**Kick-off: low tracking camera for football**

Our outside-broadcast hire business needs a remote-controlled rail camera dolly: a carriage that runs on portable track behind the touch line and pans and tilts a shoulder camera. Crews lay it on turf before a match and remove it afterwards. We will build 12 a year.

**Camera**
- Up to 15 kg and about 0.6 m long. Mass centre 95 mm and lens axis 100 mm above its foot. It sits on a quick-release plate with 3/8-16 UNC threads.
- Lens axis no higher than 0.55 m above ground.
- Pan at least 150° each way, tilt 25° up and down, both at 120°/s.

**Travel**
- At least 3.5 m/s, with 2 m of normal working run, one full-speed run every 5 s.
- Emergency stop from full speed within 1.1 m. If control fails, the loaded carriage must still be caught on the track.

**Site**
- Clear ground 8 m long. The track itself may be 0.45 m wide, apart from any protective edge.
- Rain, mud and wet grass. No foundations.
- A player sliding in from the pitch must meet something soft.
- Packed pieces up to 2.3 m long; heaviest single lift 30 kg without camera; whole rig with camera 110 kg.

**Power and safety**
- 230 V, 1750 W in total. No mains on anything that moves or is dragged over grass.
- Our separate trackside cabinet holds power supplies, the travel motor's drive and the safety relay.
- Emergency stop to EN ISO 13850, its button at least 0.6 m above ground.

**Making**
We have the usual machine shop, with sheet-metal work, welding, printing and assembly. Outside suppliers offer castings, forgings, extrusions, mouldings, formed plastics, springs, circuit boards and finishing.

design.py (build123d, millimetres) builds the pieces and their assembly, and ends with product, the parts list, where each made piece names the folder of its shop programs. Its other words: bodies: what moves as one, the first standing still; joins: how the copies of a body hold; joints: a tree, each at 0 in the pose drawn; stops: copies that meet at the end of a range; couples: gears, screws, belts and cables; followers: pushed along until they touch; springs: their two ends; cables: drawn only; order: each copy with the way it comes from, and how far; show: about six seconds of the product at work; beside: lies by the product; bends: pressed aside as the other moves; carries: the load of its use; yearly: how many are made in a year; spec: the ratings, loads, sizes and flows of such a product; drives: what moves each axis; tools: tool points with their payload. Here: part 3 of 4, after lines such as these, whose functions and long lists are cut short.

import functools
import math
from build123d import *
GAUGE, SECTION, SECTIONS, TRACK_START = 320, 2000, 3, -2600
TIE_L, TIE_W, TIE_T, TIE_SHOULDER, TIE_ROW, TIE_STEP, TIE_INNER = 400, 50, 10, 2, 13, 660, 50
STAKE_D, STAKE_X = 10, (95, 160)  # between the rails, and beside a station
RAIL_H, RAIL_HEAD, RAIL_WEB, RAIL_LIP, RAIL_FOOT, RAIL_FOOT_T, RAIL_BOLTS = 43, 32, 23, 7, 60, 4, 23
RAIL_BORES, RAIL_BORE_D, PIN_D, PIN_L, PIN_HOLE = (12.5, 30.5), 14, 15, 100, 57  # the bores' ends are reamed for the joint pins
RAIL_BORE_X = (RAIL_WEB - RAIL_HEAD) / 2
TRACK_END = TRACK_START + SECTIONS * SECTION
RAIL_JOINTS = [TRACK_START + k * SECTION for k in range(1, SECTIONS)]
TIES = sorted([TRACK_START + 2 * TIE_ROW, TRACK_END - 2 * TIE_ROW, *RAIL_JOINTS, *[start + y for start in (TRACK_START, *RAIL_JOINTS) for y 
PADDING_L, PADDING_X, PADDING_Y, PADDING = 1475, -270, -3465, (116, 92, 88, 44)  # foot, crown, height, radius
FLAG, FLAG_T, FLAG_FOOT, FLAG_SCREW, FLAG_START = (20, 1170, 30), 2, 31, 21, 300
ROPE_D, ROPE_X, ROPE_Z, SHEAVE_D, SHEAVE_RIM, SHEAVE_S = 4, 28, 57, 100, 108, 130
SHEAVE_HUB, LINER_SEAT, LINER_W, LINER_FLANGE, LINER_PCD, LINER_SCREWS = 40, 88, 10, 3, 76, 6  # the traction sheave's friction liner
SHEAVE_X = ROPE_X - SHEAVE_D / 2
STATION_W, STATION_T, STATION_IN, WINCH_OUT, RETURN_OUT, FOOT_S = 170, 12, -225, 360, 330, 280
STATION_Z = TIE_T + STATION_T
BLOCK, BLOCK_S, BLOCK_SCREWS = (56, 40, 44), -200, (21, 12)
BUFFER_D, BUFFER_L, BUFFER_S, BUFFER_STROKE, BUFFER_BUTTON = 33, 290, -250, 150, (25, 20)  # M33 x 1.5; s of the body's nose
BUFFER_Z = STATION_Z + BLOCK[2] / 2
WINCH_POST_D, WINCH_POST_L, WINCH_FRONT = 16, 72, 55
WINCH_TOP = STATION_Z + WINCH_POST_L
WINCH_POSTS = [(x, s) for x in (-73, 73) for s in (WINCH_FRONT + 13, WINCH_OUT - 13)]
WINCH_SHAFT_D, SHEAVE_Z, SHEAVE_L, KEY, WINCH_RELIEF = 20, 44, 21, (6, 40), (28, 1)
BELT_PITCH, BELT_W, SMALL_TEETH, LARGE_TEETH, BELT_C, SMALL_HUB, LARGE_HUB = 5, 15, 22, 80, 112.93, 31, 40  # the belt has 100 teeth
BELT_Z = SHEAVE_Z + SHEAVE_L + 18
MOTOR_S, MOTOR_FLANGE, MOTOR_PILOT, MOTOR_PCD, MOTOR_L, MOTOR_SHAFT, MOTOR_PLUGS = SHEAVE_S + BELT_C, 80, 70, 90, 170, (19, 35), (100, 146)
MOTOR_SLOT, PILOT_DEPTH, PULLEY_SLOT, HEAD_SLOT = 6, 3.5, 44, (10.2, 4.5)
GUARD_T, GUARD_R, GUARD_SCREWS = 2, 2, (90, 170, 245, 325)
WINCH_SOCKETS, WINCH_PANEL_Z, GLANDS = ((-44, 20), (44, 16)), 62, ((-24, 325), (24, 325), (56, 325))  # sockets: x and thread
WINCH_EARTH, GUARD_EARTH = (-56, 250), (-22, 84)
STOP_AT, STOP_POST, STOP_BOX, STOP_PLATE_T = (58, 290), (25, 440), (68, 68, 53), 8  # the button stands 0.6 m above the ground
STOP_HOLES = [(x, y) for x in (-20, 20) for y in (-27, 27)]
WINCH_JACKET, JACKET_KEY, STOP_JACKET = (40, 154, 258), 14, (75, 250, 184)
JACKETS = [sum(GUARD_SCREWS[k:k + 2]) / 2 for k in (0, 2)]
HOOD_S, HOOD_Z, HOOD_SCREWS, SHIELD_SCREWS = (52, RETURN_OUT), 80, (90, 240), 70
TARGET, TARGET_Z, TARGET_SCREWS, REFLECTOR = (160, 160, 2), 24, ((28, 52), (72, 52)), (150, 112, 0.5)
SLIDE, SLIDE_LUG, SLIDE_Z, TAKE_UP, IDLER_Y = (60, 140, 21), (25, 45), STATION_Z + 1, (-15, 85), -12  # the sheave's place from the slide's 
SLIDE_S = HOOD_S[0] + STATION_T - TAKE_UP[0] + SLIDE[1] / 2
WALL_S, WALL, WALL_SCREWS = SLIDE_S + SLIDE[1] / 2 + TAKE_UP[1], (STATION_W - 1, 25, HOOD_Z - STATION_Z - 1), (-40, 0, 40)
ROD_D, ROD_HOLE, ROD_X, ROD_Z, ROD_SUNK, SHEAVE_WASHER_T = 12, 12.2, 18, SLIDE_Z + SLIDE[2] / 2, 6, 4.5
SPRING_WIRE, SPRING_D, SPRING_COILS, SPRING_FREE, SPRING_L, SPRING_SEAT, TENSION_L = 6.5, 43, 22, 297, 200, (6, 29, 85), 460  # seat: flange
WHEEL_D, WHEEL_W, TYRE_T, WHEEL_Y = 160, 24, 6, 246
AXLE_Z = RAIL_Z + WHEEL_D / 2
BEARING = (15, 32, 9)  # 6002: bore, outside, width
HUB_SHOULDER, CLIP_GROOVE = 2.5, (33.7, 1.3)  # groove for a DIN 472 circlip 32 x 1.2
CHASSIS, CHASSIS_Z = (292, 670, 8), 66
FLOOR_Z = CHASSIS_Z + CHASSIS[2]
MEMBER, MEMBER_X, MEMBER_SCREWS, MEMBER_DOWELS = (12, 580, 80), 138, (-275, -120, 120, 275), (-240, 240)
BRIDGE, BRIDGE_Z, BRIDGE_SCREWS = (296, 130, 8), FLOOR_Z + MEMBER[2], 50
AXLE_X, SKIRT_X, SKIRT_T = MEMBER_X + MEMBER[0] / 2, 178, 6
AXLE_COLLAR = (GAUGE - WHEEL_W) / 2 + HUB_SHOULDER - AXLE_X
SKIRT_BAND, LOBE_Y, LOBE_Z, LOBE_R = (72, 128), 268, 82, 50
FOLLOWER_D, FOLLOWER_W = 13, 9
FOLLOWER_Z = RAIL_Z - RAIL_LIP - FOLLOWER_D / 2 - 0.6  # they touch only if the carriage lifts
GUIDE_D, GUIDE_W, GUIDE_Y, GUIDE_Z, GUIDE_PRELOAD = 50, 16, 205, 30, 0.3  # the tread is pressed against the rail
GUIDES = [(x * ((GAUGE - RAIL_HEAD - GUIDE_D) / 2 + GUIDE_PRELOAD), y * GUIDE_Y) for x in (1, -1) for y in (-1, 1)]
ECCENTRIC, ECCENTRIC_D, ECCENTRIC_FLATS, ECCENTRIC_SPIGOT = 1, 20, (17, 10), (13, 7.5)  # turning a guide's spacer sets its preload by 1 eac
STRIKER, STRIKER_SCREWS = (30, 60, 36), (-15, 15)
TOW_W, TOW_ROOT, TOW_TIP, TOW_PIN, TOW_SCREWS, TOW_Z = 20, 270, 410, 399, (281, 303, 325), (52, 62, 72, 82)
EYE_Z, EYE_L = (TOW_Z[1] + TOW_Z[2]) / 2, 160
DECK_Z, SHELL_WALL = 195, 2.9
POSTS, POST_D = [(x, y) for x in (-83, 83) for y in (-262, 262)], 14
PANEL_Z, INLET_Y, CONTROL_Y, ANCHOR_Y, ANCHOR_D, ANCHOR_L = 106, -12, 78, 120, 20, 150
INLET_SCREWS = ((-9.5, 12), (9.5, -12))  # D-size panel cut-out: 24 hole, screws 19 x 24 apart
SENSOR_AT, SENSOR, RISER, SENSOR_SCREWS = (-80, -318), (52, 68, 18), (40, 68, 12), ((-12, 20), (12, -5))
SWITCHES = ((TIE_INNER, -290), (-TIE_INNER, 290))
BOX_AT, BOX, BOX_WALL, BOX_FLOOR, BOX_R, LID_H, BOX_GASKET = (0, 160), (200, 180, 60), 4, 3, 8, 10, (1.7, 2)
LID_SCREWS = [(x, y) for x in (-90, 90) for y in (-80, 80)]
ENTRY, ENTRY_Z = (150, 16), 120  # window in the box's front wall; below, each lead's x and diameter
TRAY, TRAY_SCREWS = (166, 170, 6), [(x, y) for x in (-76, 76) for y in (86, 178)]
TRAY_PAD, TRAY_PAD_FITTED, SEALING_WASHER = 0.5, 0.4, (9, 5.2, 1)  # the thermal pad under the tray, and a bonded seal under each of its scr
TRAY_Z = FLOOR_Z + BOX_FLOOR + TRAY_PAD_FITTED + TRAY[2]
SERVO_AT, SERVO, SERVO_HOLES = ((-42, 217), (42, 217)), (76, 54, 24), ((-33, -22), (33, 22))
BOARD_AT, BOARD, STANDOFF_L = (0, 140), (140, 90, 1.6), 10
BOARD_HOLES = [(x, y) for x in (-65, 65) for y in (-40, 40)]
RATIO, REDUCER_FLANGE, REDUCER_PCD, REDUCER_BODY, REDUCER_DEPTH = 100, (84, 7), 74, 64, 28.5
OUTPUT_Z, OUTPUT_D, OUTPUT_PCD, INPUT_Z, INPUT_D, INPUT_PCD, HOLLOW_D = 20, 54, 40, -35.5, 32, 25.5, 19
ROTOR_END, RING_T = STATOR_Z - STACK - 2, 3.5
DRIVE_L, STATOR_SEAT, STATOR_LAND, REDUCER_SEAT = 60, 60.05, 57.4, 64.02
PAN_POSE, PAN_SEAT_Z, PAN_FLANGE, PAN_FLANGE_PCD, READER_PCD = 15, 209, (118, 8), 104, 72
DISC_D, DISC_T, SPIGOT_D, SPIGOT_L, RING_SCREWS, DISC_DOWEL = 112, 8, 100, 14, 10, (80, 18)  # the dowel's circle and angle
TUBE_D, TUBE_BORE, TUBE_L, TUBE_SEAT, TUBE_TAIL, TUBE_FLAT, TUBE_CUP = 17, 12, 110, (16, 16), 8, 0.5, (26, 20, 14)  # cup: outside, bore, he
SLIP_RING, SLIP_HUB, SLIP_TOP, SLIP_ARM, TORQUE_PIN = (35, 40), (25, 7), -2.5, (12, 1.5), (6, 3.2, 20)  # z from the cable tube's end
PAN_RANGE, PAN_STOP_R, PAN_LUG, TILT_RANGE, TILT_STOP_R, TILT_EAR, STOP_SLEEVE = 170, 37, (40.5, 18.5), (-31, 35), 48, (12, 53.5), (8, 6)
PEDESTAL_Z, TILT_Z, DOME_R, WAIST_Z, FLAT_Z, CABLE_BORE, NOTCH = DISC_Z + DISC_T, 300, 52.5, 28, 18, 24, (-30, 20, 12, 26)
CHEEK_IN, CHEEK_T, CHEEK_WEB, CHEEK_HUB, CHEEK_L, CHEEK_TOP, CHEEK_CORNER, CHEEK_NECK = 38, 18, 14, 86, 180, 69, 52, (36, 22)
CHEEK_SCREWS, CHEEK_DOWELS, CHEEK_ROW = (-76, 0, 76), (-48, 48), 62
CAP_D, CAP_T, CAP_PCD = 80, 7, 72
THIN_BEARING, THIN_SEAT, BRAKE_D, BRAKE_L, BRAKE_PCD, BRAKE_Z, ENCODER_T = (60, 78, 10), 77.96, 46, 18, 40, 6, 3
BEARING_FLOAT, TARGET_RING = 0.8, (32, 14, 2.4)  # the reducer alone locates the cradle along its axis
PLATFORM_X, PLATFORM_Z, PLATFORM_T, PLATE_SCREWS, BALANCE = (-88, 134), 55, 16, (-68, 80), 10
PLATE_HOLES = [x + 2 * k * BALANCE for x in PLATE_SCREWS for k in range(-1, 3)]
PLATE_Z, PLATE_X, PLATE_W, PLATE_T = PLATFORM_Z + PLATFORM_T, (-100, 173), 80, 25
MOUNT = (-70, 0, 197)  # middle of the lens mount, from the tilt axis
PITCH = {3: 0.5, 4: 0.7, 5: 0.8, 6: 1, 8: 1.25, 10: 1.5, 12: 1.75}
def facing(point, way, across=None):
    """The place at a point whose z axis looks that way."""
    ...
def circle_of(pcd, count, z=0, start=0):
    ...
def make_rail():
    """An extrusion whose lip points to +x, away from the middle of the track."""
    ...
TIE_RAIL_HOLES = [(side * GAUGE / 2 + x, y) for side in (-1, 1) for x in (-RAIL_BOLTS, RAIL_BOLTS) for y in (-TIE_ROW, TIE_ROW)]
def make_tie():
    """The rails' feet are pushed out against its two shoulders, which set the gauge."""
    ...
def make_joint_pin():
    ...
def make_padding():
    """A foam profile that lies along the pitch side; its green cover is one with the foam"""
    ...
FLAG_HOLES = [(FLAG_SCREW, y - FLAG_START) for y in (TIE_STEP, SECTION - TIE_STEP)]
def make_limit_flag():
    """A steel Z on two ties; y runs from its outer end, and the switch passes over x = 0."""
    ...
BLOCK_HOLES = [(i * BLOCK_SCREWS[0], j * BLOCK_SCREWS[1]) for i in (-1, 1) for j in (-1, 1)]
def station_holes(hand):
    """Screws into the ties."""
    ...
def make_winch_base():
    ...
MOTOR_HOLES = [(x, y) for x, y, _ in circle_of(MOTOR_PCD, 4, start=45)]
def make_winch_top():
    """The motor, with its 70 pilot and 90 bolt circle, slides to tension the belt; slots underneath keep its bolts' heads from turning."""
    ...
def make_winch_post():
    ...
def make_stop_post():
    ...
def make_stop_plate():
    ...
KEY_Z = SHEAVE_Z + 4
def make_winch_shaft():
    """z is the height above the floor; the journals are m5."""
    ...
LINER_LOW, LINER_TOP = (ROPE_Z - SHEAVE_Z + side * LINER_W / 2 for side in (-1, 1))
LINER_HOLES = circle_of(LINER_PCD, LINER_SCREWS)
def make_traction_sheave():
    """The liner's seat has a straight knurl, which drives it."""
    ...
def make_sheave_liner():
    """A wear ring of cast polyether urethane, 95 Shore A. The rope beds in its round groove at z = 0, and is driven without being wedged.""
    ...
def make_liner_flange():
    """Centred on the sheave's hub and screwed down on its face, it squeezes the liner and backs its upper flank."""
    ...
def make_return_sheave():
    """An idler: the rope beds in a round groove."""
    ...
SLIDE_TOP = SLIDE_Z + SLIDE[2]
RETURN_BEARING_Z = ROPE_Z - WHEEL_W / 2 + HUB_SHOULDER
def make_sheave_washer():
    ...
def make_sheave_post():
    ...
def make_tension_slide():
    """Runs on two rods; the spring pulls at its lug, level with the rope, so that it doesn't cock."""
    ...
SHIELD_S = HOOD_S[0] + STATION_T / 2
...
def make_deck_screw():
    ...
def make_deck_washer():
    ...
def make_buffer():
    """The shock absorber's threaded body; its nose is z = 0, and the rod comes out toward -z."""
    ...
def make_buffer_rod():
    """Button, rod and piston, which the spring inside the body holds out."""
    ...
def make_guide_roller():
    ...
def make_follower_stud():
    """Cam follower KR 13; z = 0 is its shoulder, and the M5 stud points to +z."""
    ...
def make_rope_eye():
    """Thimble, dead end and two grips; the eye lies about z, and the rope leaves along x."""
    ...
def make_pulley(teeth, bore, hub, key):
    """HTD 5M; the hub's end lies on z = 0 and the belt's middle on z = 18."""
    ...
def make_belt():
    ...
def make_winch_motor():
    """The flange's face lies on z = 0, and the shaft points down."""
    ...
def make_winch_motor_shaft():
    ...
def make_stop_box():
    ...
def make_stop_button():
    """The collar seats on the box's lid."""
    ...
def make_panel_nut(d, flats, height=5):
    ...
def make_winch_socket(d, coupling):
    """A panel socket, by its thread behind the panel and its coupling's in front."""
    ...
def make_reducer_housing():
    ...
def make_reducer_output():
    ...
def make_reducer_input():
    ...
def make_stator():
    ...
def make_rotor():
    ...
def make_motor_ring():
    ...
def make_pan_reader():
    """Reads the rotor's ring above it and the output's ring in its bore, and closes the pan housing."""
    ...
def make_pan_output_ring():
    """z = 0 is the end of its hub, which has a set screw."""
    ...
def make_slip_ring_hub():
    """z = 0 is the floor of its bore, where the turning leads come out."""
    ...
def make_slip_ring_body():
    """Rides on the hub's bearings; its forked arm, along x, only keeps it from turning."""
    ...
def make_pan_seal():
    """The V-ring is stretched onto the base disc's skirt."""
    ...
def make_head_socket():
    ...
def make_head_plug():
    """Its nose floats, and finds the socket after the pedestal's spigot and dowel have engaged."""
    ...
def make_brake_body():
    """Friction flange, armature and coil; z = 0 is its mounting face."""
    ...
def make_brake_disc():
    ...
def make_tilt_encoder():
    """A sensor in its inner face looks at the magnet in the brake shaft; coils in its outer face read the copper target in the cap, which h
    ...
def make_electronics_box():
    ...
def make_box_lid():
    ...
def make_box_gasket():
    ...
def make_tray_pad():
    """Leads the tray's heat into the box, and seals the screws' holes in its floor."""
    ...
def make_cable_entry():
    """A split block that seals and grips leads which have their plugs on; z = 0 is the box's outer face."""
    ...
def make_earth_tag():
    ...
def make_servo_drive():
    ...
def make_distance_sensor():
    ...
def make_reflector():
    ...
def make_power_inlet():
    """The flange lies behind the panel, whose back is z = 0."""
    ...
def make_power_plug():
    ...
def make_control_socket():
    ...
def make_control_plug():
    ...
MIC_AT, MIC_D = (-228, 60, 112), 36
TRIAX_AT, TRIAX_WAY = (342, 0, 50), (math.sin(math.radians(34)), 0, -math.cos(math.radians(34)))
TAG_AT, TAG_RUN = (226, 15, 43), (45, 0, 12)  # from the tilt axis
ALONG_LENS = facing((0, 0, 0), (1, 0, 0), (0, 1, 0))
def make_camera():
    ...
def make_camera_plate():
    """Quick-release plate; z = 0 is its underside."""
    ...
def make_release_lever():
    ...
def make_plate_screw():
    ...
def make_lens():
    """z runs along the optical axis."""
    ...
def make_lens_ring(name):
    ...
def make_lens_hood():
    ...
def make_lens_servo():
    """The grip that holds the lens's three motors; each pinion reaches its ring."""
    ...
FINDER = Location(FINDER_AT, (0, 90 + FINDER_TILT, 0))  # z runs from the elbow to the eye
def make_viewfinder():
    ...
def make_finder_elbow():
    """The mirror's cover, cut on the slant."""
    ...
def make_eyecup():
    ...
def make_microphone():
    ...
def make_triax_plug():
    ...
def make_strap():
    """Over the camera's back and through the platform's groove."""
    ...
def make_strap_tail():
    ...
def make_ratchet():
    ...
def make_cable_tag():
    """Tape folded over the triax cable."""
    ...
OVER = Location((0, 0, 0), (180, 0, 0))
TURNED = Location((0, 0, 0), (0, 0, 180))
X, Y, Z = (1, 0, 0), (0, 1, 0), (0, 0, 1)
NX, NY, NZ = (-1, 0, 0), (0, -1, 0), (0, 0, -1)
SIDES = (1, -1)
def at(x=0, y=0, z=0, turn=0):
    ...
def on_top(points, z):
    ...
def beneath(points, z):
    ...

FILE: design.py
def each(frames, places):
    return [frame * place for frame in frames for place in places]


def sideways(side, x, y, z):
    """A place on the carriage's right (1) or left (-1) whose z axis looks outward and whose y axis looks up."""
    return facing((side * x, y, z), (side, 0, 0), (0, side, 0))


WINCH, RETURN = at(SHEAVE_X, TRACK_END), at(SHEAVE_X, TRACK_START) * TURNED
STATIONS = ((WINCH, 1), (RETURN, -1))
TIE_PLACES = [at(0, y) for y in (*TIES, TRACK_END + FOOT_S, TRACK_START - FOOT_S)]
RAILS = [at(side * GAUGE / 2, start + SECTION / 2, TIE_T, 90 - 90 * side) for start in (TRACK_START, *RAIL_JOINTS) for side in SIDES]
JOINT_PINS = [facing((side * (GAUGE / 2 + RAIL_BORE_X), y - PIN_L / 2, TIE_T + z), Y) for y in RAIL_JOINTS for side in SIDES for z in RAIL_BORES]
STAKES = [at(side * x, y, TIE_T) for x, ys in zip(STAKE_X, ((TIES[1], TIES[-2]), (TRACK_START - FOOT_S, TRACK_END + FOOT_S))) for y in ys for side in SIDES]
FLAGS = [at(SWITCHES[0][0], TRACK_START + FLAG_START, TIE_T), at(SWITCHES[1][0], TRACK_END - FLAG_START, TIE_T) * TURNED]
BLOCKS = [frame * at(0, BLOCK_S, STATION_Z) for frame, _ in STATIONS]
BUFFERS = [frame * facing((0, BUFFER_S, BUFFER_Z), Y) for frame, _ in STATIONS]
DRUM, MOTOR, IDLER = WINCH * at(0, SHEAVE_S), WINCH * at(0, MOTOR_S, WINCH_TOP + STATION_T), RETURN * at(0, SLIDE_S + IDLER_Y)
STOP_FOOT = WINCH * at(*STOP_AT, WINCH_TOP + STATION_T)
STOP_TOP = STOP_FOOT * at(z=STOP_POST[1] + STOP_PLATE_T)
SPRING = RETURN * facing((0, WALL_S + WALL[1] + SPRING_SEAT[0], ROPE_Z), Y, X)
SPRING_END = SPRING * at(z=SPRING_L + SPRING_SEAT[0])
TARGET_FACE = RETURN * facing((0, HOOD_S[0], 0), NY, X)
PULLEYS = (DRUM * at(z=BELT_Z - 18), WINCH * at(0, MOTOR_S, BELT_Z + 18) * OVER)
DRUM_BEARINGS = [DRUM * at(z=z) for z in (STATION_Z - BEARING[2], WINCH_TOP)]
WINCH_PANEL = [WINCH * facing((x, WINCH_OUT + 1 + GUARD_T, WINCH_PANEL_Z), Y, X) for x, _ in WINCH_SOCKETS]
HOOD = RETURN * facing((0, HOOD_S[0], HOOD_Z), Y, X)

AXLES = [sideways(side, AXLE_X, end * WHEEL_Y, AXLE_Z) for side in SIDES for end in (-1, 1)]
WHEELS = [axle * at(z=AXLE_COLLAR - HUB_SHOULDER) for axle in AXLES]
RETURN_SHEAVE = IDLER * at(z=ROPE_Z - WHEEL_W / 2)
HUB_BEARINGS = each([*WHEELS, RETURN_SHEAVE], [at(z=HUB_SHOULDER + k * BEARING[2]) for k in (0, 1)])
FOLLOWERS = [sideways(side, SKIRT_X, end * LOBE_Y, FOLLOWER_Z) for side in SIDES for end in (-1, 1)]
TOW_BARS = [facing((ROPE_X, 0, 0), (end, 0, 0), (0, end, 0)) for end in (-1, 1)]
TOW_PINS = [(ROPE_X, end * TOW_PIN) for end in (-1, 1)]
INLET, CONTROL = sideways(1, SKIRT_X, INLET_Y, PANEL_Z), sideways(1, SKIRT_X, CONTROL_Y, PANEL_Z)
BOX_FOOT, BOX_TOP = at(*BOX_AT, FLOOR_Z), at(*BOX_AT, FLOOR_Z + BOX[2])
SWITCH_Z, SWITCH_L = TIE_T + FLAG[2] + 2, 50
GUARD_STUD = WINCH * facing((GUARD_EARTH[0], WINCH_OUT + 1, GUARD_EARTH[1]), NY, NX)
BASE_STUD = WINCH * at(*WINCH_EARTH, STATION_Z, 90)

PAN, PAN_OUT = at(z=PAN_SEAT_Z), at(z=PAN_SEAT_Z, turn=PAN_POSE)
PEDESTAL, HEAD = at(z=PEDESTAL_Z, turn=PAN_POSE), at(z=TILT_Z, turn=PAN_POSE)
TILT, BRAKE = HEAD * TILT_SEAT, HEAD * BRAKE_SEAT
DRIVES, CASES, OUTPUTS = (PAN, TILT), (PAN, TILT * at(turn=15)), (PAN_OUT, TILT * at(turn=15))
CHEEKS = [HEAD * facing((0, side * CHEEK_IN, 0), (0, side, 0), (-side, 0, 0)) for side in SIDES]
DISC = PAN_OUT * at(z=OUTPUT_Z)
TUBE_END = DISC * at(z=6 - TUBE_L)
OUTPUT_RING = TUBE_END * at(z=TUBE_TAIL)
READER_SCREWS = each([PAN], beneath(circle_of(READER_PCD, 3), -DRIVE_L - 8))
SLIP_BODY = TUBE_END * at(turn=120 - PAN_POSE)  # its arm points at the reader's second screw
STOP_PINS = [DISC * at(0, PAN_STOP_R, DISC_CEILING - STOP_SLEEVE[1]), *[CHEEKS[1] * at(x, y, -7) for x, y in TILT_STOPS]]
CAMERA = HEAD * at(*MOUNT)
LENS = CAMERA * ALONG_LENS

if __name__ == "__main__":
    cap, button, sunk = (functools.partial(make_screw, kind) for kind in ("ISO4762", "ISO7380", "ISO10642"))
    rail, tie, joint_pin, flag, block, winch_post = make_rail(), make_tie(), make_joint_pin(), make_limit_flag(), make_end_block(), make_winch_post()
    member, axle, hub, tyre, skirt, tow_bar, post = make_side_member(), make_axle(), make_wheel_hub(), make_tyre(), make_skirt_plate(), make_tow_bar(), make_shell_post()
    wheel_spacer, guide_spacer, sleeve, cheek_cap = make_wheel_spacer(), make_guide_spacer(), make_rotor_sleeve(), make_cheek_cap()
    inner_ring, outer_ring = make_bearing_ring(False), make_bearing_ring(True)
    dowel, circlip, padding, rope_eye, winch_jacket = make_dowel(5, 16), make_circlip(), make_padding(), make_rope_eye(), make_winch_jacket()
    buffer, buffer_rod, striker, guide_rod, spring_seat = make_buffer(), make_buffer_rod(), make_striker(), make_guide_rod(), make_spring_seat()
    nut, washer = {d: make_lock_nut(d) for d in NUT}, {d: make_washer(d) for d in WASHER}
    assembly = Compound(children=[
        *[p * tie for p in TIE_PLACES],  # Tie
        *[p * rail for p in RAILS],  # Rail
        *[p * joint_pin for p in JOINT_PINS],  # Joint pin
        *[p * button(6, 12) for p in each(TIE_PLACES[:len(TIES)], on_top(TIE_RAIL_HOLES, TIE_T + RAIL_FOOT_T))],  # Rail screw
        *[p * flag for p in FLAGS],  # Limit flag
        *[p * button(6, 12) for p in each(FLAGS, on_top(FLAG_HOLES, FLAG_T))],  # Flag screw
        *[p * make_stake() for p in STAKES],  # Stake
        *[at(PADDING_X, PADDING_Y + (k + 0.5) * PADDING_L) * padding for k in range(5)],  # Padding

        WINCH * at(z=TIE_T) * make_winch_base(),  # Winch base-1
        RETURN * at(z=TIE_T) * make_return_base(),  # Return base-1
        *[frame * p * sunk(6, 20) for frame, hand in STATIONS for p in on_top(station_holes(hand), STATION_Z)],  # Station screw
        *[p * block for p in BLOCKS],  # End block
        *[p * button(6, 25) for p in each(BLOCKS, beneath(BLOCK_HOLES, -STATION_T))],  # Block screw
        *[p * buffer for p in BUFFERS],  # Buffer
        *[p * buffer_rod for p in BUFFERS],  # Buffer rod

        *[p * at(z=BLOCK_S + BLOCK[1] / 2 - BUFFER_S) * make_ring(42, BUFFER_D, 7) for p in BUFFERS],  # Buffer nut
        *[WINCH * p * winch_post for p in on_top(WINCH_POSTS, STATION_Z)],  # Winch post
        *[WINCH * p * button(6, 25) for p in beneath(WINCH_POSTS, TIE_T) + on_top(WINCH_POSTS, WINCH_TOP + STATION_T)],  # Winch post screw
        WINCH * at(z=WINCH_TOP) * make_winch_top(),  # Winch top-1
        *[p * outer_ring for p in DRUM_BEARINGS],  # Winch bearing outer
        *[p * inner_ring for p in DRUM_BEARINGS],  # Winch bearing inner
        DRUM * make_winch_shaft(),  # Winch shaft-1
        DRUM * at(WINCH_SHAFT_D / 2 - 3.5, 0, KEY_Z + KEY[1] / 2) * make_key(KEY),  # Winch key-1
        DRUM * at(z=SHEAVE_Z) * make_traction_sheave(),  # Traction sheave-1
        DRUM * at(z=ROPE_Z) * make_sheave_liner(),  # Sheave liner-1
        DRUM * at(z=SHEAVE_Z + LINER_TOP) * make_liner_flange(),  # Liner flange-1
        *[DRUM * p * button(4, 10) for p in on_top(LINER_HOLES, SHEAVE_Z + LINER_TOP + LINER_FLANGE)],  # Liner screw, thread lock
        PULLEYS[0] * make_pulley(LARGE_TEETH, WINCH_SHAFT_D, LARGE_HUB, KEY[0]),  # Large pulley-1
        PULLEYS[0] * facing((0, LARGE_HUB / 2, 4), Y) * make_set_screw(5, 10),  # Large pulley screw-1
        PULLEYS[1] * make_pulley(SMALL_TEETH, MOTOR_SHAFT[0], SMALL_HUB, KEY[0]),  # Small pulley-1
        PULLEYS[1] * facing((0, SMALL_HUB / 2, 4), Y) * make_set_screw(5, 6),  # Small pulley screw-1
        DRUM * at(z=BELT_Z) * make_belt(),  # Belt-1
        MOTOR * make_winch_motor(),  # Winch motor-1
        MOTOR * make_winch_motor_shaft(),  # Winch motor shaft-1
        *[MOTOR * p * at(turn=90) * make_hex_bolt() for p in beneath(MOTOR_HOLES, HEAD_SLOT[1] - STATION_T)],  # Motor screw
        *[MOTOR * p * washer[6] for p in on_top(MOTOR_HOLES, 8)],  # Motor washer
        *[MOTOR * p * nut[6] for p in on_top(MOTOR_HOLES, 8 + WASHER[6][2])],  # Motor nut
        WINCH * at(0, WINCH_FRONT - 1, GUARD_MID) * make_winch_guard(False),  # Front guard-1
        WINCH * at(0, WINCH_OUT + 1, GUARD_MID) * TURNED * make_winch_guard(True),  # Rear guard-1
        *[WINCH * sideways(side, STATION_W / 2 + GUARD_T, s, WINCH_TOP + STATION_T / 2) * button(4, 10) for side in SIDES for s in GUARD_SCREWS],  # Guard screw
        *[WINCH * at(-STATION_W / 2 - GUARD_T, s, STATION_Z) * winch_jacket for s in JACKETS],  # Winch jacket
        STOP_FOOT * at(z=STOP_JACKET[2]) * make_stop_jacket(),  # Stop jacket-1
        STOP_FOOT * make_stop_post(),  # Stop post-1
        STOP_FOOT * at(z=-STATION_T) * OVER * button(10, 30),  # Stop post screw-1
        STOP_TOP * at(z=-STOP_PLATE_T) * make_stop_plate(),  # Stop plate-1
        STOP_TOP * sunk(10, 25),  # Stop plate screw-1
        STOP_TOP * make_stop_box(),  # Stop box-1
        *[STOP_TOP * p * button(4, 16) for p in beneath(STOP_HOLES, -STOP_PLATE_T)],  # Stop box screw
        STOP_TOP * at(z=STOP_BOX[2]) * make_stop_button(),  # Stop button-1
        WINCH_PANEL[0] * make_winch_socket(WINCH_SOCKETS[0][1], 23),  # Winch socket-1
        WINCH_PANEL[1] * make_winch_socket(WINCH_SOCKETS[1][1], 17),  # Signal socket-1
        WINCH_PANEL[0] * at(z=-GUARD_T) * OVER * make_panel_nut(WINCH_SOCKETS[0][1], 24),  # Winch socket nut-1
        WINCH_PANEL[1] * at(z=-GUARD_T) * OVER * make_panel_nut(WINCH_SOCKETS[1][1], 19),  # Signal socket nut-1
        *[WINCH * p * make_gland(8.2) for p in on_top(GLANDS, WINCH_TOP + STATION_T)],  # Cable gland
        *[p * make_earth_tag() for p in (BASE_STUD, GUARD_STUD)],  # Earth tag
        BASE_STUD * at(z=0.8) * button(4, 6),  # Earth screw-1
        GUARD_STUD * at(z=-GUARD_T) * OVER * button(4, 10),  # Earth stud-1
        GUARD_STUD * at(z=0.8) * nut[4],  # Earth nut-1

        RETURN * at(0, WALL_S + WALL[1] / 2, STATION_Z) * make_spring_wall(),  # Spring wall-1
        *[RETURN * p * button(8, 30) for p in beneath([(x, WALL_S + WALL[1] / 2) for x in WALL_SCREWS], TIE_T)],  # Wall screw
        *[RETURN * facing((x, ROD_S, ROD_Z), Y) * guide_rod for x in (-ROD_X, ROD_X)],  # Guide rod
        RETURN * at(0, SLIDE_S, SLIDE_Z) * make_tension_slide(),  # Tension slide-1
        RETURN * facing((0, SLIDE_S + SLIDE[1] / 2 - SLIDE_LUG[0], ROPE_Z), NY) * make_ring(10, 0, TENSION_L, -TENSION_L),  # Tension screw-1
        *[p * spring_seat for p in (SPRING * at(z=-SPRING_SEAT[0]), SPRING_END * OVER)],  # Spring seat
        SPRING * make_tension_spring(),  # Tension spring-1
        SPRING_END * washer[10],  # Tension washer-1
        *[SPRING_END * at(z=WASHER[10][2] + k * PLAIN_NUT[1]) * make_panel_nut(10, *PLAIN_NUT) for k in (0, 1)],  # Tension nut
        IDLER * at(z=SLIDE_TOP) * make_sheave_post(),  # Sheave post-1
        RETURN_SHEAVE * make_return_sheave(),  # Return sheave-1
        IDLER * at(z=RETURN_BEARING_Z + 2 * BEARING[2]) * make_sheave_washer(),  # Sheave washer-1
        IDLER * at(z=RETURN_BEARING_Z + 2 * BEARING[2] + SHEAVE_WASHER_T) * button(10, 45),  # Sheave screw-1
        RETURN * facing((0, SHIELD_S + STATION_T / 2, STATION_Z), NY, X) * make_rope_shield(),  # Rope shield-1
        *[RETURN * p * button(6, 25) for p in beneath([(-SHIELD_SCREWS, SHIELD_S), (SHIELD_SCREWS, SHIELD_S)], TIE_T)],  # Shield screw
        HOOD * make_return_hood(),  # Return hood-1
        *[RETURN * sideways(side, STATION_W / 2 + GUARD_T, s, TIE_T + STATION_T / 2) * button(4, 10) for side in SIDES for s in HOOD_SCREWS],  # Hood screw
        TARGET_FACE * make_target_plate(),  # Target plate-1
        *[TARGET_FACE * p * button(5, 12) for p in on_top(TARGET_SCREWS, TARGET[2])],  # Target screw
        TARGET_FACE * at(TARGET_X, TARGET_Z + TARGET[1] - 5 - REFLECTOR[1] / 2, TARGET[2]) * make_reflector(),  # Reflector-1

        at(z=CHASSIS_Z) * make_chassis(),  # Chassis-1
        *[at(side * MEMBER_X, 0, FLOOR_Z) * member for side in SIDES],  # Side member
        at(z=BRIDGE_Z) * make_bridge(),  # Bridge-1
        *[p * dowel for p in on_top(MEMBER_PINS, CHASSIS_Z) + on_top([(side * MEMBER_X, 0) for side in SIDES], BRIDGE_Z - 8)],  # Frame dowel
        *[p * button(6, 20) for p in beneath(MEMBER_HOLES, CHASSIS_Z) + on_top(BRIDGE_HOLES, BRIDGE_Z + BRIDGE[2])],  # Frame screw
        *[p * axle for p in AXLES],  # Axle
        *[p * at(z=-MEMBER[0]) * OVER * washer[12] for p in AXLES],  # Axle washer
        *[p * at(z=-MEMBER[0] - WASHER[12][2]) * OVER * nut[12] for p in AXLES],  # Axle nut
        *[p * hub for p in WHEELS],  # Wheel hub
        *[p * tyre for p in WHEELS],  # Tyre
        *[p * outer_ring for p in HUB_BEARINGS],  # Hub bearing outer
        *[p * inner_ring for p in HUB_BEARINGS],  # Hub bearing inner
        *[p * at(z=HUB_SHOULDER + 2 * BEARING[2]) * circlip for p in (*WHEELS, RETURN_SHEAVE)],  # Circlip
        *[p * at(z=AXLE_COLLAR + 2 * BEARING[2]) * wheel_spacer for p in AXLES],  # Wheel spacer
        *[sideways(side, SKIRT_X, 0, 0) * skirt for side in SIDES],  # Skirt plate
        *[p * at(z=AXLE_L + SKIRT_T) * sunk(6, 16) for p in AXLES],  # Axle screw
        *[p * make_follower_stud() for p in FOLLOWERS],  # Hold-down stud
        *[p * at(z=0.1 - FOLLOWER_W) * make_ring(FOLLOWER_D, 6.1, FOLLOWER_W - 1) for p in FOLLOWERS],  # Hold-down roller
        *[p * at(z=SKIRT_T) * nut[5] for p in FOLLOWERS],  # Hold-down nut
        *[p * make_ring(16.4, 8.1, GUIDE_W) for p in on_top(GUIDES, GUIDE_Z)],  # Guide core
        *[p * make_guide_roller() for p in on_top(GUIDES, GUIDE_Z)],  # Guide roller
        *[p * guide_spacer for p in on_top(moved(GUIDES, (0, ECCENTRIC)), GUIDE_Z + GUIDE_W)],  # Guide spacer
        *[p * button(8, 60) for p in beneath(GUIDES, GUIDE_Z)],  # Guide screw
        *[p * washer[8] for p in on_top(GUIDES, FLOOR_Z)],  # Guide washer
        *[p * nut[8] for p in on_top(GUIDES, FLOOR_Z + WASHER[8][2])],  # Guide nut
        *[p * striker for p in on_top(STRIKERS, CHASSIS_Z - STRIKER[2])],  # Striker
        *[p * cap(8, 25) for p in on_top(STRIKER_HOLES, FLOOR_Z)],  # Striker screw
        *[p * tow_bar for p in TOW_BARS],  # Tow bar
        *[p * cap(6, 20) for p in on_top(TOW_HOLES, FLOOR_Z)],  # Tow bar screw
        *[at(x, y, EYE_Z, math.copysign(90, y)) * rope_eye for x, y in TOW_PINS],  # Rope eye
        *[p * sunk(6, 40) for p in beneath(TOW_PINS, TOW_Z[0])],  # Tow pin
        *[p * nut[6] for p in on_top(TOW_PINS, TOW_Z[3])],  # Tow pin nut
        sideways(1, AXLE_X, ANCHOR_Y, PANEL_Z) * make_cable_anchor(),  # Cable anchor-1

        BOX_FOOT * make_electronics_box(),  # Electronics box-1
        facing((0, BOX_AT[1] - BOX[1] / 2, ENTRY_Z), NY, X) * make_cable_entry(),  # Cable entry-1
        BOX_TOP * make_box_gasket(),  # Box gasket-1
        BOX_TOP * make_box_lid(),  # Box lid-1
        *[BOX_TOP * p * cap(4, 20) for p in on_top(LID_SCREWS, LID_H)],  # Lid screw
        at(z=FLOOR_Z + BOX_FLOOR) * make_tray_pad(),  # Tray pad-1
        at(z=TRAY_Z - TRAY[2]) * make_tray(),  # Tray-1
        *[p * make_ring(*SEALING_WASHER) for p in on_top(TRAY_SCREWS, TRAY_Z)],  # Sealing washer
        *[p * cap(5, 20) for p in on_top(TRAY_SCREWS, TRAY_Z + SEALING_WASHER[2])],  # Tray screw
        *[p * make_servo_drive() for p in on_top(SERVO_AT, TRAY_Z)],  # Servo drive
        *[p * cap(3, 8) for p in on_top(moved(SERVO_HOLES, *SERVO_AT), TRAY_Z + 4)],  # Servo drive screw
        *[p * make_standoff() for p in on_top(moved(BOARD_HOLES, BOARD_AT), TRAY_Z)],  # Standoff
        *[p * sunk(3, 10) for p in beneath(moved(BOARD_HOLES, BOARD_AT), TRAY_Z - TRAY[2])],  # Standoff screw
        at(*BOARD_AT, TRAY_Z + STANDOFF_L) * make_control_board(),  # Control board-1
        *[p * button(3, 6) for p in on_top(moved(BOARD_HOLES, BOARD_AT), TRAY_Z + STANDOFF_L + BOARD[2])],  # Board screw
        at(*SENSOR_AT, FLOOR_Z) * make_sensor_riser(),  # Sensor riser-1
        at(*SENSOR_AT, FLOOR_Z + RISER[2]) * make_distance_sensor(),  # Distance sensor-1
        *[p * cap(4, 35) for p in on_top(moved(SENSOR_SCREWS, SENSOR_AT), FLOOR_Z + RISER[2] + SENSOR[2])],  # Sensor screw
        *[p * make_ring(12, 0, SWITCH_L) for p in on_top(SWITCHES, SWITCH_Z)],  # Limit switch
        *[p * make_panel_nut(12, 17) for p in on_top(SWITCHES, FLOOR_Z) + beneath(SWITCHES, CHASSIS_Z)],  # Limit switch nut
        INLET * make_power_inlet(),  # Power inlet-1
        *[INLET * p * sunk(3, 16) for p in on_top(INLET_SCREWS, SKIRT_T)],  # Inlet screw
        *[INLET * p * nut[3] for p in beneath(INLET_SCREWS, -4)],  # Inlet nut
        INLET * make_power_plug(),  # Power plug-1
        CONTROL * make_control_socket(),  # Control socket-1
        CONTROL * make_control_plug(),  # Control plug-1

        *[p * post for p in on_top(POSTS, FLOOR_Z)],  # Shell post
        *[p * sunk(6, 20) for p in beneath(POSTS, CHASSIS_Z)],  # Shell post screw
        make_shell(),  # Shell-1
        *[p * make_deck_washer() for p in on_top(POSTS, DECK_Z)],  # Deck washer
        *[p * make_deck_screw() for p in on_top(POSTS, DECK_Z + 3)],  # Deck screw

        PAN * make_pan_housing(),  # Pan housing-1
        *[PAN * at(*p) * cap(5, 16) for p in circle_of(PAN_FLANGE_PCD, 6, PAN_FOOT + PAN_FLANGE[1])],  # Pan housing screw
        *[p * make_stator() for p in DRIVES],  # Stator
        *[p * make_rotor() for p in DRIVES],  # Rotor
        *[p * sleeve for p in DRIVES],  # Rotor sleeve
        *[p * cap(3, 25) for p in each(DRIVES, beneath(circle_of(INPUT_PCD, 6), ROTOR_END - RING_T))],  # Rotor screw
        *[p * make_reducer_housing() for p in CASES],  # Reducer housing
        *[p * make_reducer_output() for p in OUTPUTS],  # Reducer output
        *[p * make_reducer_input() for p in DRIVES],  # Reducer input
        *[case * p * cap(3, 16) for case, z in zip(CASES, (SEAL_Z - SEAL_SUNK, REDUCER_FLANGE[1])) for p in on_top(circle_of(REDUCER_PCD, 12), z)],  # Reducer screw
        *[p * cap(3, 10) for p in each(OUTPUTS, on_top(circle_of(OUTPUT_PCD, 12), OUTPUT_Z + 6))],  # Output screw
        PAN * make_motor_ring(),  # Pan motor ring-1
        PAN * make_pan_reader(),  # Pan encoder-1
        *[p * cap(3, 16) for p in READER_SCREWS[::2]],  # Pan encoder screw
        READER_SCREWS[1] * make_ring(*TORQUE_PIN),  # Torque pin-1
        READER_SCREWS[1] * at(z=TORQUE_PIN[2]) * cap(3, 35),  # Torque pin screw-1
        OUTPUT_RING * make_pan_output_ring(),  # Pan output ring-1
        OUTPUT_RING * facing((TUBE_SEAT[0] / 2 - TUBE_FLAT + 5, 0, TUBE_SEAT[1] / 4), X) * make_set_screw(3, 5),  # Output ring screw-1
        TUBE_END * make_slip_ring_hub(),  # Slip ring hub-1
        SLIP_BODY * make_slip_ring_body(),  # Slip ring body-1
        TUBE_END * facing((TUBE_SEAT[0] / 2 - TUBE_FLAT + 5, 0, SLIP_HUB[1] / 2), X) * make_set_screw(3, 5),  # Slip ring screw-1
        PAN_OUT * make_seal_ring(),  # Seal ring-1
        DISC * make_base_disc(),  # Base disc-1
        DISC * make_pan_seal(),  # Pan seal-1
        DISC * at(*DISC_PIN, DISC_TOP - 8) * dowel,  # Disc dowel-1
        *[p * dowel for p in STOP_PINS],  # Stop pin
        *[p * make_ring(STOP_SLEEVE[0], 4.8, STOP_SLEEVE[1]) for p in (STOP_PINS[0], *[pin * at(z=1) for pin in STOP_PINS[1:]])],  # Stop sleeve
        DISC * at(z=6) * make_cable_tube(),  # Cable tube-1
        DISC * at(z=8) * make_head_socket(),  # Head socket-1
        PEDESTAL * at(z=SPIGOT_L) * make_head_plug(),  # Head plug-1
        PEDESTAL * make_pedestal(),  # Pedestal-1
        *[PEDESTAL * p * at(z=-RING_SUNK) * sunk(4, 12) for p in RING_PLACES],  # Pedestal screw
        TILT * make_brake_shaft(),  # Brake shaft-1
        TILT * at(1.8, 0, BRAKE_KEY_Z) * make_key(BRAKE_KEY),  # Brake key-1
        BRAKE * make_brake_housing(),  # Brake housing-1
        *[BRAKE * at(*p) * cap(3, 12) for p in circle_of(REDUCER_PCD, 6, REDUCER_FLANGE[1] - 3.4)],  # Brake housing screw
        BRAKE * at(0, LEAD_Y, BRAKE_Z - 1.5) * make_ring(*LEAD_BUSH),  # Lead bush-1
        BRAKE * at(z=BRAKE_Z) * make_brake_body(),  # Brake-1
        BRAKE * at(z=BRAKE_Z) * make_brake_disc(),  # Brake disc-1
        BRAKE * at(z=BRAKE_Z + BRAKE_L) * make_tilt_encoder(),  # Tilt encoder-1
        *[BRAKE * p * button(3, 25) for p in on_top(BRAKE_HOLES, BRAKE_Z + BRAKE_L + ENCODER_T)],  # Brake screw
        TILT * at(z=BRAKE_SHAFT_END) * make_ring(4, 0, 2),  # Encoder magnet-1
        CHEEKS[1] * at(z=CHEEK_T + 5 - TARGET_RING[2]) * make_ring(*TARGET_RING),  # Tilt target-1
        BRAKE * at(z=BEARING_Z) * make_ring(66.3, THIN_BEARING[0], THIN_BEARING[2]),  # Tilt bearing inner-1
        BRAKE * at(z=BEARING_Z) * make_ring(THIN_BEARING[1], 66.5, THIN_BEARING[2]),  # Tilt bearing outer-1
        CHEEKS[0] * make_drive_cheek(),  # Drive cheek-1
        CHEEKS[1] * make_bearing_cheek(),  # Bearing cheek-1
        *[p * at(z=CHEEK_T) * cheek_cap for p in CHEEKS],  # Cheek cap
        *[p * sunk(3, 12) for p in each(CHEEKS, on_top(CAP_HOLES, CHEEK_T + CAP_T - 1))],  # Cap screw
        HEAD * at(z=PLATFORM_Z) * make_platform(),  # Platform-1
        *[p * cap(5, 20) for p in each(CHEEKS, on_top([(x, CHEEK_ROW) for x in CHEEK_SCREWS], CHEEK_WEB - 5.4))],  # Cheek screw
        *[p * dowel for p in each(CHEEKS, on_top([(x, CHEEK_ROW) for x in CHEEK_DOWELS], -8))],  # Cheek dowel

        HEAD * at(z=PLATE_Z) * make_camera_plate(),  # Camera plate-1
        HEAD * at(z=PLATE_Z) * make_release_lever(),  # Release lever-1
        *[HEAD * p * make_plate_screw() for p in beneath([(x, 0) for x in PLATE_SCREWS], PLATFORM_Z + 6)],  # Plate screw
        CAMERA * make_camera(),  # Camera-1
        LENS * make_lens(),  # Lens-1
        LENS * make_lens_ring("Focus ring"),  # Focus ring-1
        LENS * make_lens_ring("Zoom ring"),  # Zoom ring-1
        LENS * make_lens_ring("Iris ring"),  # Iris ring-1
        CAMERA * make_lens_servo(),  # Lens servo-1
        LENS * make_lens_hood(),  # Lens hood-1
        CAMERA * make_viewfinder(),  # Viewfinder-1
        CAMERA * make_finder_elbow(),  # Finder elbow-1
        CAMERA * FINDER * make_eyecup(),  # Eyecup-1
        CAMERA * facing(MIC_AT, X) * make_microphone(),  # Microphone-1
        CAMERA * facing(TRIAX_AT, TRIAX_WAY) * make_triax_plug(),  # Triax plug-1
        CAMERA * make_strap(),  # Strap-1
        CAMERA * make_strap_tail(),  # Strap tail-1
        CAMERA * make_ratchet(),  # Ratchet-1
        HEAD * at(*TAG_AT) * make_cable_tag(),  # Cable tag-1
    ])


# ---------------------------------------------------------------- product


def copies(name, first, last=None):
    """Name-1 to Name-first, or Name-first to Name-last."""
    return [f"{name}-{k}" for k in (range(first, last + 1) if last else range(1, first + 1))]


def ones(*names):
    return [f"{name}-1" for name in names]


def point(frame, x=0, y=0, z=0):
    return [round(v, 4) for v in (frame * at(x, y, z)).position]


def heading(frame, way=Z):
    return [round(b - a, 4) for a, b in zip(point(frame), point(frame, *way))]


def thread(male, d, pitch, start, end):
    return {"male": male, "d": d, "pitch": pitch, "from": list(start), "to": list(end)}


def tapped_in(d, points, z0, z1):
    return [thread(False, d, PITCH[d], (*p[:2], z0), (*p[:2], z1)) for p in points]


def unit(name, grams, finish, material="steel", **more):
    return {"bought": name, "grams": grams, "finish": finish, "material": material, **more}


ALU, BRIGHT, BLACK, STAINLESS = "aluminium 6061-T6", "aluminium", "black anodised", "stainless steel 303"

MADE = {
    "Rail": ("aluminium 6063-T6", BLACK), "Tie": (ALU, BLACK), "Joint pin": (STAINLESS, "stainless steel"), "Limit flag": ("mild steel S235", "#26272a paint"), "Padding": ("foam", "#12703f plastic"),
    "Winch jacket": ("foam", "#12703f plastic"), "Stop jacket": ("foam", "#12703f plastic"),
    "Winch base": (ALU, BLACK), "Winch top": (ALU, BLACK), "Winch post": (ALU, BRIGHT), "Winch shaft": (STAINLESS, "stainless steel"), "Traction sheave": ("steel C45", "zinc steel"),
    "Sheave liner": ("TPU", "#202020 plastic"), "Liner flange": ("mild steel S235", "zinc steel"),
    "Front guard": ("aluminium 5052-H32", "#26272a paint"), "Rear guard": ("aluminium 5052-H32", "#26272a paint"), "Return hood": ("aluminium 5052-H32", "#26272a paint"),
    "Return base": (ALU, BLACK), "Rope shield": (ALU, BLACK), "Tension slide": (ALU, BRIGHT), "Sheave post": (STAINLESS, "stainless steel"), "Sheave washer": (STAINLESS, "stainless steel"),
    "Return sheave": (ALU, BRIGHT), "End block": (ALU, BLACK), "Stop post": (ALU, BLACK), "Stop plate": (ALU, BLACK), "Target plate": ("aluminium 5052-H32", "#26272a paint"),
    "Spring wall": (ALU, BLACK), "Guide rod": (STAINLESS, "stainless steel"), "Tension spring": ("spring steel", "zinc steel"), "Spring seat": ("acetal (POM)", "black plastic"),
    "Chassis": (ALU, BLACK), "Tray": (ALU, BLACK), "Side member": (ALU, BRIGHT), "Bridge": (ALU, BRIGHT), "Skirt plate": (ALU, BLACK), "Axle": (STAINLESS, "stainless steel"),
    "Wheel hub": (ALU, BRIGHT), "Tyre": ("TPU", "#202020 plastic"), "Wheel spacer": (STAINLESS, "stainless steel"), "Guide spacer": (STAINLESS, "stainless steel"),
    "Tow bar": ("aluminium 7075-T6", BRIGHT), "Striker": (ALU, BLACK), "Cable anchor": (ALU, BLACK), "Sensor riser": (ALU, BLACK), "Shell post": (ALU, BRIGHT), "Shell": ("ASA", "#aeabae plastic"), "Control board": ("FR4", "green plastic"),
    "Pan housing": (ALU, BRIGHT), "Rotor sleeve": (STAINLESS, "stainless steel"), "Seal ring": ("aluminium 7075-T6", BLACK), "Base disc": (ALU, BRIGHT), "Cable tube": (ALU, BRIGHT), "Pedestal": (ALU, BLACK),
    "Brake housing": (ALU, BLACK), "Brake shaft": (STAINLESS, "stainless steel"), "Drive cheek": (ALU, BLACK), "Bearing cheek": (ALU, BLACK), "Cheek cap": (ALU, BLACK), "Platform": (ALU, BLACK),
}
STANDARD = {
    "ISO4762 M3x8": ("Servo drive screw",), "ISO4762 M3x10": ("Output screw",), "ISO4762 M3x12": ("Brake housing screw",), "ISO4762 M3x16": ("Reducer screw", "Pan encoder screw"), "ISO4762 M3x25": ("Rotor screw",),
    "ISO4762 M3x35": ("Torque pin screw",),
    "ISO4762 M4x20": ("Lid screw",), "ISO4762 M4x35": ("Sensor screw",), "ISO4762 M5x16": ("Pan housing screw",), "ISO4762 M5x20": ("Cheek screw", "Tray screw"), "ISO4762 M6x20": ("Tow bar screw",),
    "ISO4762 M8x25": ("Striker screw",), "ISO4017 M6x25": ("Motor screw",), "ROD M10x460": ("Tension screw",),
    "ISO7380 M3x6": ("Board screw",), "ISO7380 M3x25": ("Brake screw",), "ISO7380 M4x6": ("Earth screw",), "ISO7380 M4x10": ("Guard screw", "Hood screw", "Earth stud", "Liner screw, thread lock"), "ISO7380 M4x16": ("Stop box screw",),
    "ISO7380 M5x12": ("Target screw",), "ISO7380 M6x12": ("Rail screw", "Flag screw"), "ISO7380 M6x20": ("Frame screw",), "ISO7380 M6x25": ("Block screw", "Winch post screw", "Shield screw"),
    "ISO7380 M8x30": ("Wall screw",), "ISO7380 M8x60": ("Guide screw",), "ISO7380 M10x30": ("Stop post screw",), "ISO7380 M10x45": ("Sheave screw",),
    "ISO10642 M3x10": ("Standoff screw",), "ISO10642 M3x12": ("Cap screw",), "ISO10642 M3x16": ("Inlet screw",), "ISO10642 M4x12": ("Pedestal screw",), "ISO10642 M6x16": ("Axle screw",),
    "ISO10642 M6x20": ("Shell post screw", "Station screw"), "ISO10642 M6x40": ("Tow pin",), "ISO10642 M10x25": ("Stop plate screw",),
    "ISO4026 M3x5": ("Output ring screw", "Slip ring screw"), "ISO4026 M5x6": ("Small pulley screw",), "ISO4026 M5x10": ("Large pulley screw",),
    "ISO10511 M3": ("Inlet nut",), "ISO10511 M4": ("Earth nut",), "ISO7040 M5": ("Hold-down nut",), "ISO7040 M6": ("Tow pin nut", "Motor nut"), "ISO7040 M8": ("Guide nut",), "ISO7040 M12": ("Axle nut",),
    "ISO4032 M10": ("Tension nut",), "ISO7089 M6": ("Motor washer",), "ISO7089 M10": ("Tension washer",), "ISO7089 M12": ("Axle washer",), "GLAND M16": ("Cable gland",),
    "ISO2338 5x16": ("Frame dowel", "Cheek dowel", "Disc dowel"),
}
WINCH_MOTOR = "servo motor, 80 flange, 1000 W, 3.2 N m, 9.6 N m peak, 3000 rpm, IP65, with brake 24 V, absolute encoder and thermal protector"
SEALED = "ball bearing 6002-2RS, 15 x 32 x 9, sealed on both sides, 5.6 kN"
ABSORBER = "hydraulic shock absorber M33 x 1.5, 150 stroke, 500 J, self-compensating, with return spring"
STOP_STATION = "emergency stop station 68 x 68 x 53, IP66, 40 mm head, twist release, 2 NC"
ENCLOSURE = "die-cast enclosure 200 x 180 x 70, IP66, with lid, EPDM gasket and split cable entry"
REDUCER = "strain wave reducer, hollow unit 17, 100 to 1, 24 N m, bore 19"
TORQUE_MOTOR = "brushless kit motor, stator 60 x 10, rotor bore 33, 48 V, 5.5 A, 0.5 N m, with Hall sensors"
SPRING_BRAKE = "spring-applied brake 46 x 18, 0.5 N m, 24 V 6 W, bore 6"
PAN_ENCODER = "hollow-shaft absolute encoder 5 V, 19 bit, bore 16, with a second reader for the motor"
SLIP_UNIT = "shaft-end slip ring 35 x 40, hub bore 16, 3 x 10 A and 12 x 2 A, 240 V, gold contacts, 250 rpm, IP65, with torque arm and screened leads"
THIN = "thin section bearing 60 x 78 x 10, sealed, 11.4 kN"
ROLLER = "guide roller 50 x 16, polyurethane on a sealed ball bearing, bore 8"
FOLLOWER = "cam follower KR 13, sealed, stainless"
ZOOM_LENS = "broadcast zoom lens 18x, 2/3 inch B4 bayonet, with servo motors 12 V for focus, zoom and iris"
FINDER_UNIT, PLATE_UNIT, STRAP_UNIT = "2 inch viewfinder with microphone clamp", "quick-release camera plate with V-wedge clamp", "ratchet strap 25 mm"
BOUGHT = {
    "Stake": {"bought": "ground stake 10 x 250, galvanised, with head", "finish": "zinc steel", "material": "steel"},
    "Buffer": unit(ABSORBER, 950, "blackened steel", threads=[thread(True, BUFFER_D, 1.5, (0, 0, 0), (0, 0, BUFFER_L))]), "Buffer rod": unit(ABSORBER, 230, "chrome"),
    "Buffer nut": unit("locking ring M33 x 1.5, 42 x 7", 28, "blackened steel", threads=[thread(False, BUFFER_D, 1.5, (0, 0, 0), (0, 0, 7))]),
    **{f"{name} bearing {race}": unit(SEALED, grams, "ground steel", "bearing steel") for name in ("Winch", "Hub") for race, grams in (("outer", 20), ("inner", 10))},
    "Winch key": unit("parallel key DIN6885 A 6 x 6 x 40, steel C45", 11, "bright steel"),
    "Brake key": unit("parallel key DIN6885 A 2 x 2 x 6, steel C45", 0.2, "bright steel"),
    "Large pulley": unit("timing pulley HTD 5M, 80 teeth, 15 mm belt, bore 20, keyway", 660, BRIGHT, "aluminium", threads=[thread(False, 5, 0.8, (0, LARGE_HUB / 2, 4), (0, WINCH_SHAFT_D / 2, 4))]),
    "Small pulley": unit("timing pulley HTD 5M, 22 teeth, 15 mm belt, bore 19, keyway", 120, "blackened steel", threads=[thread(False, 5, 0.8, (0, SMALL_HUB / 2, 4), (0, MOTOR_SHAFT[0] / 2, 4))]),
    "Belt": unit("timing belt round-tooth 5 mm, 15 wide, endless, 500 long, 100 teeth", 26, "black rubber", "rubber", flexible=True),
    "Winch motor": unit(WINCH_MOTOR, 3200, "black paint"), "Winch motor shaft": unit(WINCH_MOTOR, 170, "bright steel"),
    "Stop box": unit(STOP_STATION, 140, "#e6c010 plastic", "PC", threads=tapped_in(4, STOP_HOLES, 0, 10)), "Stop button": unit(STOP_STATION, 40, "red plastic", "PA6"),
    # The two sockets differ in size, so that the motor's lead can't go on the encoder
    "Winch socket": unit("M23 power panel socket, 5 poles and earth, keyed, 630 V 20 A, M20 thread", 55, "nickel", "brass", threads=[thread(True, 20, 1.5, (0, 0, 0), (0, 0, -14))]),
    "Winch socket nut": unit("panel nut M20 x 1.5", 8, "nickel", "brass", threads=[thread(False, 20, 1.5, (0, 0, 0), (0, 0, 5))]),
    "Signal socket": unit("M17 signal panel socket, 17 poles, keyed, 60 V 3 A, M16 thread", 32, "nickel", "brass", threads=[thread(True, 16, 1.5, (0, 0, 0), (0, 0, -14))]),
    "Signal socket nut": unit("panel nut M16 x 1.5", 5, "nickel", "brass", threads=[thread(False, 16, 1.5, (0, 0, 0), (0, 0, 5))]),
    "Reflector": unit("reflective foil 150 x 112, self-adhesive", 10, "white plastic", "acrylic"),
    "Guide washer": unit("heavy washer DIN 7349, 8.4 x 21 x 4", 9, "zinc steel"),
    "Circlip": unit("bore circlip DIN 472 32 x 1.2, groove 33.7 x 1.3", 2.3, "blackened spring steel", "spring steel"),
    "Hold-down stud": unit(FOLLOWER, 5, "stainless steel", "stainless steel", threads=[thread(True, 5, 0.8, (0, 0, 5.5), (0, 0, 13))]),
    "Hold-down roller": unit(FOLLOWER, 6, "stainless steel", "stainless steel"),
    "Guide core": unit(ROLLER, 20, "bright steel"), "Guide roller": unit(ROLLER, 42, "#202020 plastic", "polyurethane rubber"),
    "Rope eye": unit("rope termination 4 mm: thimble and two duplex grips, stainless", 75, "stainless steel", "stainless steel"),
    "Electronics box": unit(ENCLOSURE, 820, "#8a8c8e paint", "aluminium", threads=tapped_in(4, LID_SCREWS, BOX[2], BOX[2] - 12)), "Box lid": unit(ENCLOSURE, 350, "#8a8c8e paint", "aluminium"),
    "Tray pad": unit("thermal gasket sheet 0.5, silicone, cut to size", 30, "#8a8c8e plastic", "silicone"), "Sealing washer": unit("bonded seal M5, steel and NBR", 0.3, "zinc steel"),
    "Box gasket": unit(ENCLOSURE, 3, "black rubber", "rubber EPDM"), "Cable entry": unit(ENCLOSURE, 40, "black rubber", "rubber EPDM"),
    "Earth tag": unit("ring terminal M4, 1.5 mm2, for the earth wire", 1, "tin", "copper"),
    "Servo drive": unit("servo drive 48 V, 10 A, 20 A peak, CAN, two encoder inputs, safe torque off, brake chopper with built-in resistor 22 ohm 10 W", 110, "#30343c paint", "aluminium"),
    "Standoff": unit("brass board pillar M3, 10 high, tapped through", 1.6, "brass", "brass", threads=tapped_in(3, [(0, 0)], STANDOFF_L, 0)),
    "Distance sensor": unit("laser distance sensor 24 V 3 W, 150 m on a reflector, RS-422, IP65", 120, "#2a1210 plastic", "PC"),
    "Limit switch": unit("inductive limit switch M12 x 1, 24 V, NC, 4 mm, IP67", 25, "nickel", "brass", threads=[thread(True, 12, 1, (0, 0, 0), (0, 0, SWITCH_L))]),
    "Limit switch nut": unit("panel nut M12 x 1", 4, "nickel", "brass", threads=[thread(False, 12, 1, (0, 0, 0), (0, 0, 5))]),
    "Power inlet": unit("locking DC inlet 48 V 20 A, D size, keyed against mains plugs, IP65, with potted lead", 16, "#1c46b4 plastic", "PA6"),
    "Power plug": unit("locking DC plug 48 V 20 A, keyed, IP65, with cord grip", 34, "#1c46b4 plastic", "PA6"),
    "Control socket": unit("M12 panel socket, 8 poles, keyed, M16 thread, with potted lead", 18, "nickel", "brass", threads=[thread(True, 16, 1.5, (0, 0, 0), (0, 0, SKIRT_T)), thread(False, 12, 1, (0, 0, SKIRT_T), (0, 0, -4))]),
    "Control plug": unit("M12 plug, 8 poles, keyed", 20, "black plastic", "PA6", threads=[thread(True, 12, 1, (0, 0, SKIRT_T), (0, 0, -3))]),
    "Deck washer": unit("dished cover washer 32 x 6.4", 5, "#3c3c3e paint", "aluminium"),
    "Deck screw": unit("wing screw M6 x 16, stainless", 9, "stainless steel", "stainless steel", threads=[thread(True, 6, 1, (0, 0, 0), (0, 0, -16))]),
    "Stator": unit(TORQUE_MOTOR, 140, "copper"), "Rotor": unit(TORQUE_MOTOR, 54, "dark steel"),
    "Reducer housing": unit(REDUCER, 680, "blackened steel"),
    "Reducer output": unit(REDUCER, 200, "bright steel", threads=tapped_in(3, circle_of(OUTPUT_PCD, 12), OUTPUT_Z, OUTPUT_Z - 4.5)),
    "Reducer input": unit(REDUCER, 120, "bright steel", threads=tapped_in(3, circle_of(INPUT_PCD, 6), INPUT_Z, INPUT_Z + 4.5)),
    "Pan motor ring": unit("magnetic encoder ring 41, bore 19", 24, "dark steel"), "Pan output ring": unit(PAN_ENCODER, 54, "dark steel", threads=[thread(False, 3, 0.5, (12.5, 0, TUBE_SEAT[1] / 4), (TUBE_SEAT[0] / 2, 0, TUBE_SEAT[1] / 4))]),
    "Pan encoder": unit(PAN_ENCODER, 60, "black plastic", "PA6"),
    "Slip ring hub": unit(SLIP_UNIT, 45, BRIGHT, "aluminium", threads=[thread(False, 3, 0.5, *[(d / 2, 0, SLIP_HUB[1] / 2) for d in (SLIP_HUB[0], TUBE_SEAT[0])])]),
    "Slip ring body": unit(SLIP_UNIT, 85, BLACK, "aluminium"), "Torque pin": unit("aluminium round spacer M3 x 20, plain, outside 6", 1.1, BRIGHT, "aluminium"),
    "Pan seal": unit("V-ring seal V-90A, NBR", 14, "black rubber", "rubber NBR"),
    "Stop pin": unit("hardened dowel pin 5 m6 x 16, steel, ISO 8734", 2.5, "ground steel", "hardened steel, 60 HRC"),
    "Stop sleeve": unit("polyurethane sleeve 8 x 6 for a 5 pin, 90 Shore A", 0.2, "black rubber", "polyurethane rubber"),
    "Head socket": unit("blind-mate socket insert 20 mm, 3 x 10 A and 12 signal crimp contacts", 8, "black plastic", "PA6"),
    "Head plug": unit("blind-mate plug insert 24 mm, floating, 3 x 10 A and 12 signal crimp contacts", 7, "black plastic", "PA6"),
    "Brake": unit(SPRING_BRAKE, 150, "zinc steel"), "Brake disc": unit(SPRING_BRAKE, 12, "dark steel"),
    "Lead bush": unit("silicone bush 7.5 x 6.5 x 4", 0.1, "black rubber", "silicone"),
    "Tilt encoder": unit("dual absolute encoder 5 V, 46 mm: magnetic for the motor, inductive for the output, 17 bit", 9, "green plastic", "FR4"),
    "Encoder magnet": unit("encoder magnet 4 x 2, NdFeB N35SH, magnetised across its diameter", 0.2, "nickel", "NdFeB"),
    "Tilt target": unit("copper target ring 32 x 14 for an inductive encoder", 3, "green plastic", "FR4"),
    "Tilt bearing inner": unit(THIN, 43, "ground steel", "bearing steel"), "Tilt bearing outer": unit(THIN, 60, "ground steel", "bearing steel"),
    "Camera plate": unit(PLATE_UNIT, 760, "#1b1b1c paint", "aluminium", threads=[thread(False, 9.525, 1.5875, (x, 0, 0), (x, 0, 14)) for x in PLATE_HOLES]),
    "Release lever": unit(PLATE_UNIT, 10, "#c4301c plastic", "PA6"),
    "Plate screw": unit("camera screw 3/8-16 UNC x 22", 19, "stainless steel", "stainless steel", threads=[thread(True, 9.525, 1.5875, (0, 0, 0), (0, 0, -22))]),
    "Camera": unit("shoulder broadcast camera with triax adapter, B4 bayonet with clamp ring", 4400, "#343436 paint", "magnesium",
                   threads=[thread(False, 16, 1, *[Vector(TRIAX_AT) + Vector(TRIAX_WAY) * k for k in (4, -10)])]),
    "Lens": unit(ZOOM_LENS, 1000, "#151516 paint", "aluminium"), "Lens servo": unit(ZOOM_LENS, 420, "#1a1a1b plastic", "PC"),
    "Focus ring": unit(ZOOM_LENS, 150, "#1d1d1e plastic", "aluminium"), "Zoom ring": unit(ZOOM_LENS, 50, "#1d1d1e plastic", "aluminium"), "Iris ring": unit(ZOOM_LENS, 25, "#1d1d1e plastic", "aluminium"),
    "Lens hood": unit("lens hood 146 x 122 with clamp ring 94", 120, "#151516 plastic", "ABS"),
    "Viewfinder": unit(FINDER_UNIT, 620, "#343436 paint", "magnesium"), "Finder elbow": unit(FINDER_UNIT, 50, "#56565a paint", "magnesium"), "Eyecup": unit(FINDER_UNIT, 50, "black rubber", "rubber"),
    "Microphone": unit("shotgun microphone 21 x 218 with foam windscreen", 130, "#161616 plastic", "aluminium"),
    "Triax plug": unit("triax camera plug for 8 mm cable", 110, "nickel", "brass", threads=[thread(True, 16, 1, (0, 0, 4), (0, 0, -9))]),
    "Strap": unit(STRAP_UNIT, 20, "#121212 plastic", "webbing", flexible=True), "Strap tail": unit(STRAP_UNIT, 3, "#2a8fe0 plastic", "webbing", flexible=True), "Ratchet": unit(STRAP_UNIT, 170, "#b8ae90 paint"),
    "Cable tag": unit("cable tag, cloth tape 44 mm", 2, "white plastic", "PVC", flexible=True),
}
# Every screw that has no lock nut goes in with medium thread locker, and the tray's screws with sealant; earth tags lie on bare, masked lands.
pieces = {name: {"folder": name.lower().replace(" ", "_"), "material": material, "finish": finish} for name, (material, finish) in MADE.items()}
pieces |= {name: {"bought": size} for size, names in STANDARD.items() for name in names} | BOUGHT
pieces["Winch top"]["threads"] = [thread(False, 16, 1.5, (x, s, STATION_T), (x, s, 0)) for x, s in GLANDS]
pieces["End block"]["threads"] = [thread(False, BUFFER_D, 1.5, *[(0, side * BLOCK[1] / 2, BUFFER_Z - STATION_Z) for side in SIDES])]
pieces["Axle"]["threads"] = [thread(True, 12, 1.75, (0, 0, -11), (0, 0, -AXLE_STUD))]
pieces["Cable anchor"]["threads"] = [thread(True, 10, 1.5, (0, 0, -3), (0, 0, -12))]
